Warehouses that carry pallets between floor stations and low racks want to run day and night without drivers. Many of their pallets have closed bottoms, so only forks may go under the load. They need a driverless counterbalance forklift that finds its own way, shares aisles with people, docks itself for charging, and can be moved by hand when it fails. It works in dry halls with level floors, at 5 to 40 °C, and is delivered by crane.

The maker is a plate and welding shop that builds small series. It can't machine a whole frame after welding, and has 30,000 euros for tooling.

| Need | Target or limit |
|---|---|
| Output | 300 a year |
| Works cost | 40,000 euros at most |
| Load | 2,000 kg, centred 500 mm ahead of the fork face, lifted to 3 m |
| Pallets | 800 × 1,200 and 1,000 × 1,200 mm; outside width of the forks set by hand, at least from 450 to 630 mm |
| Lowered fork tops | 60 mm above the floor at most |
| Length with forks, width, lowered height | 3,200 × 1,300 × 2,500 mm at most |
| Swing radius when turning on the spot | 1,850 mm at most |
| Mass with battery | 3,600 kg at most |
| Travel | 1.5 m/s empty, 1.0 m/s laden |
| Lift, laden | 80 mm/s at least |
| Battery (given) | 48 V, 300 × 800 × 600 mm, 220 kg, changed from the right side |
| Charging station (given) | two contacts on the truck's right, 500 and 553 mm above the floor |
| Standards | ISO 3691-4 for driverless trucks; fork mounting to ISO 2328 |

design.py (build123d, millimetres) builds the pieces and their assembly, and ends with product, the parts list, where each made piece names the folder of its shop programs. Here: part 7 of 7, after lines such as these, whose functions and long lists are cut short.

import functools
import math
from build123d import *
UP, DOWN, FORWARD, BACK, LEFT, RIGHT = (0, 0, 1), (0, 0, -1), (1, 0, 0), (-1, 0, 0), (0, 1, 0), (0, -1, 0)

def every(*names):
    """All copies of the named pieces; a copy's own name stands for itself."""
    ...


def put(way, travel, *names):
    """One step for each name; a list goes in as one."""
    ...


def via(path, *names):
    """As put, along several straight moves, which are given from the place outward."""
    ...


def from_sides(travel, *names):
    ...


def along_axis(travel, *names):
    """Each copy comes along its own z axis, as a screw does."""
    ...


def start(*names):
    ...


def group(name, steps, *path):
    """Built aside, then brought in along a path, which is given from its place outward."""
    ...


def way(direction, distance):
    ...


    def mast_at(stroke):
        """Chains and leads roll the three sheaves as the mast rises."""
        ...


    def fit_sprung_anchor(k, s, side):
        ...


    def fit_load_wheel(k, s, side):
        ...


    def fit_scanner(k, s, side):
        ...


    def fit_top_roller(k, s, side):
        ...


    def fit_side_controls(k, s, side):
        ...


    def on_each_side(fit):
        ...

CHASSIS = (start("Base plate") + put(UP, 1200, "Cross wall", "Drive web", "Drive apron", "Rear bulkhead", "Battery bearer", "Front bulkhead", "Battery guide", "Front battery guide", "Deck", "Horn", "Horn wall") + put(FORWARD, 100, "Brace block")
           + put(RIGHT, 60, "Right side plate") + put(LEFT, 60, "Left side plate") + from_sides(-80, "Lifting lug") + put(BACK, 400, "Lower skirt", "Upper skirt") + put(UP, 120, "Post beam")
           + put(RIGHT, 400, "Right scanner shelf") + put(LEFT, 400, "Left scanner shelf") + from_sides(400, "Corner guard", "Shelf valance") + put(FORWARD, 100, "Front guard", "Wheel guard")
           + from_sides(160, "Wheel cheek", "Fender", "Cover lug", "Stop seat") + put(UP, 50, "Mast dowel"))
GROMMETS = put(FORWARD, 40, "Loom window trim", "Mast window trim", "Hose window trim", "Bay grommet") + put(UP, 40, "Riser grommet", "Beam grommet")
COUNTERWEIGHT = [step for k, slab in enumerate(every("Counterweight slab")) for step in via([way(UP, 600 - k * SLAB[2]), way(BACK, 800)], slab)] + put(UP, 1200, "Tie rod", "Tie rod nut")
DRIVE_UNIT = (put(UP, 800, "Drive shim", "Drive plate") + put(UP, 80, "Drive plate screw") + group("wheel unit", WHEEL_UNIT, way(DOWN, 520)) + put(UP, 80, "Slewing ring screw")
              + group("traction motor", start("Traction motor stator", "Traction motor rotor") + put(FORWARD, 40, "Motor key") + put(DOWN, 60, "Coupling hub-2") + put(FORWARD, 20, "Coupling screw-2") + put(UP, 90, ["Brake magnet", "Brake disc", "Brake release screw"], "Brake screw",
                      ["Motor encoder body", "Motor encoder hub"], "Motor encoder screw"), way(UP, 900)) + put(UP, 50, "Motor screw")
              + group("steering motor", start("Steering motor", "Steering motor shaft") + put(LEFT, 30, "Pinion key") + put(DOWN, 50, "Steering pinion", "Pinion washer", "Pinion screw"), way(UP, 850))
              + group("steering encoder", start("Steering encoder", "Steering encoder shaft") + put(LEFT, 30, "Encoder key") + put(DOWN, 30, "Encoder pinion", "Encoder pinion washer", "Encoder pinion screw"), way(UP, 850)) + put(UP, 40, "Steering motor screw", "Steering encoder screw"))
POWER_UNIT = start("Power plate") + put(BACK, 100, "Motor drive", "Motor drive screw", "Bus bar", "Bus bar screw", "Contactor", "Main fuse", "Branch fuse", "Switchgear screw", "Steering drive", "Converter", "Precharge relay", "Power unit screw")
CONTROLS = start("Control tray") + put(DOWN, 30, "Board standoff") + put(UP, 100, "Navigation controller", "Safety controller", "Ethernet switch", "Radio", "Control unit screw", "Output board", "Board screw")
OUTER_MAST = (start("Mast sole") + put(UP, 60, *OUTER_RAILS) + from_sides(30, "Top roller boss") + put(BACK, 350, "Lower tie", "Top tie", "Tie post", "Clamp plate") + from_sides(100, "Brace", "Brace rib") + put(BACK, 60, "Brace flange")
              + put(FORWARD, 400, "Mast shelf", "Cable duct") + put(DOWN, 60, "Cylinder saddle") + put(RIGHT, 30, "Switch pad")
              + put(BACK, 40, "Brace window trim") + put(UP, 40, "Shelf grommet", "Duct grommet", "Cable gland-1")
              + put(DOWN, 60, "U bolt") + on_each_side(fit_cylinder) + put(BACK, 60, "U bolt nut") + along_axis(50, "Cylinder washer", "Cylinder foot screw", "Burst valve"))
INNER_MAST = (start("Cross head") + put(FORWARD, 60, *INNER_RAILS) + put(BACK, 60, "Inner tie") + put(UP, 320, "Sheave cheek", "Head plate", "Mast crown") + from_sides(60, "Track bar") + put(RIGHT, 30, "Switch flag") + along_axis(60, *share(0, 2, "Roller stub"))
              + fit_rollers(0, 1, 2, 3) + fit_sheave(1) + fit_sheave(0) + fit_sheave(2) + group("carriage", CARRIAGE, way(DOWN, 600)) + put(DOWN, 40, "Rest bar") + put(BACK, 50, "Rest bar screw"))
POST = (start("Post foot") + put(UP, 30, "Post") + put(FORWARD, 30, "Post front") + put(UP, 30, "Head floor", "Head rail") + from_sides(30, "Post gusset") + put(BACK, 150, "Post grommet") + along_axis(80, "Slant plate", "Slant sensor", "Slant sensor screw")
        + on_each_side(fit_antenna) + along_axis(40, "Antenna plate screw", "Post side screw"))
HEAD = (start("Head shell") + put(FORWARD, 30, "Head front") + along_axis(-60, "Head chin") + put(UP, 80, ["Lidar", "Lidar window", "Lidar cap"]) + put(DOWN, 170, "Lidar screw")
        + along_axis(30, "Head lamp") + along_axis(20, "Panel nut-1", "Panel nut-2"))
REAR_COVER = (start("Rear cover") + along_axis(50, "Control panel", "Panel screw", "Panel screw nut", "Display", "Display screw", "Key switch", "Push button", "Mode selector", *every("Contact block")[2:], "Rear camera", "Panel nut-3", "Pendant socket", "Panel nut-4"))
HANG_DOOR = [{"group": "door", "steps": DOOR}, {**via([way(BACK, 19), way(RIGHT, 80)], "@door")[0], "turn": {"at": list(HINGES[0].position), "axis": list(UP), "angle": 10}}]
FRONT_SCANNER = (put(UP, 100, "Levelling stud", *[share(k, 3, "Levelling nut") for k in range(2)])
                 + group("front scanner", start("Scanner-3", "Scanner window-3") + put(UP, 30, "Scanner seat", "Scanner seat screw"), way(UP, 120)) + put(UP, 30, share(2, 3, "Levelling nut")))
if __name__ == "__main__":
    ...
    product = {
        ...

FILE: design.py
        "order": (CHASSIS + GROMMETS + COUNTERWEIGHT + put(DOWN, 40, "Stabiliser foot") + via([way(UP, 300), way(BACK, 400)], "Foot screw") + put(DOWN, 30, "Earthing screw")
                  + along_axis(60, "Stub axle") + along_axis(-60, "Axle washer") + along_axis(60, "Axle screw") + on_each_side(fit_load_wheel)
                  + on_each_side(fit_scanner)
                  + along_axis(60, "Fan", "Fan screw", "Speaker", "Speaker screw")
                  + group("charging block", start("Charging block") + along_axis(50, "Charging bar", "Charging bar screw", "Terminal post", "Terminal bolt", "Terminal washer", "Terminal screw"), way(RIGHT, 50))
                  + put(RIGHT, 40, "Charging block washer", "Charging block screw")
                  + group("power unit", POWER_UNIT, way(UP, 700)) + put(BACK, 40, "Power plate screw") + DRIVE_UNIT
                  + via([way(UP, 100), way(RIGHT, 1100)], "Roller track", "Track screw") + via([way(FORWARD, 40), way(RIGHT, 120)], "Door switch", "Door switch screw", "Battery socket", "Battery socket screw")
                  + on_each_side(fit_side_controls) + along_axis(40, "Side lamp screw")
                  + put(UP, 320, "Power pack", "Power pack screw", "Pressure transducer") + group("controls", CONTROLS, way(UP, 320)) + put(UP, 30, "Tray screw")
                  + put(UP, 200, "Sole shim") + group("outer mast", OUTER_MAST, way(UP, 1250)) + put(UP, 200, "Brace shim", "Thin brace shim") + along_axis(60, "Sole bolt", "Brace washer", "Brace bolt")
                  + FRONT_SCANNER + put(UP, 100, "Oil tee", "Tee screw", "Draw wire encoder", "Draw wire screw")
                  + on_each_side(fit_sprung_anchor) + from_sides(-40, "Slack chain switch") + along_axis(40, "Slack switch screw")
                  + group("inner mast", INNER_MAST, way(UP, 2200)) + put(UP, 320, "Rod screw") + on_each_side(fit_top_roller) + put(UP, 30, "Wire arm", "Wire arm screw")
                  + group("height switch", start("Switch bracket") + put(BACK, 30, "Height switch") + put(FORWARD, 20, "Height switch screw"), way(RIGHT, 70)) + put(RIGHT, 20, "Switch bracket screw")
                  + group("backrest", start("Backrest hoop") + put(FORWARD, 60, "Backrest bar", "Backrest slat"), way(UP, 320)) + along_axis(40, "Backrest screw")
                  + group("post", POST, way(UP, 40)) + put(UP, 30, "Post screw") + group("head", HEAD, way(UP, 40)) + along_axis(20, "Head screw")
                  + along_axis(40, "Pendant holder", "Holder screw") + from_sides(50, "Shackle bow") + along_axis(60, "Shackle pin")
                  + put(RIGHT, 1000, "Battery") + via([way(UP, 10), way(RIGHT, 160)], "Battery lock") + put(UP, 30, "Battery lock screw") + via([way(FORWARD, 30), way(RIGHT, 160)], "Battery plug")
                  + HANG_DOOR + put(FORWARD, 200, "Hinge screw") + via([way(BACK, 50), way(UP, 900)], *every("Door catch"))
                  + group("rear cover", REAR_COVER, way(BACK, 560)) + group("hood", start("Hood") + along_axis(40, "Hood grip", "Grip screw", "Grip nut"), way(UP, 140)) + along_axis(20, "Cover screw", "Hood screw")),
        "show": [
            {"move": {"traction": 240}, "seconds": 1.2},
            {"move": mast_at(1200), "seconds": 1.8},
            {"move": mast_at(100), "seconds": 1.4},
            {"move": {"traction": 0}, "seconds": 1.2},
            {"move": {"steering": 90}, "seconds": 0.8},
            {"move": {"steering": 0, **mast_at(0)}, "seconds": 0.8},
        ],
        "carries": [{"on": every("Fork"), "newtons": 19620}],
        "spec": {"size": [2839, 1161, 2250], "grams": 3230000, "volts": 48, "watts": 7900},
    }
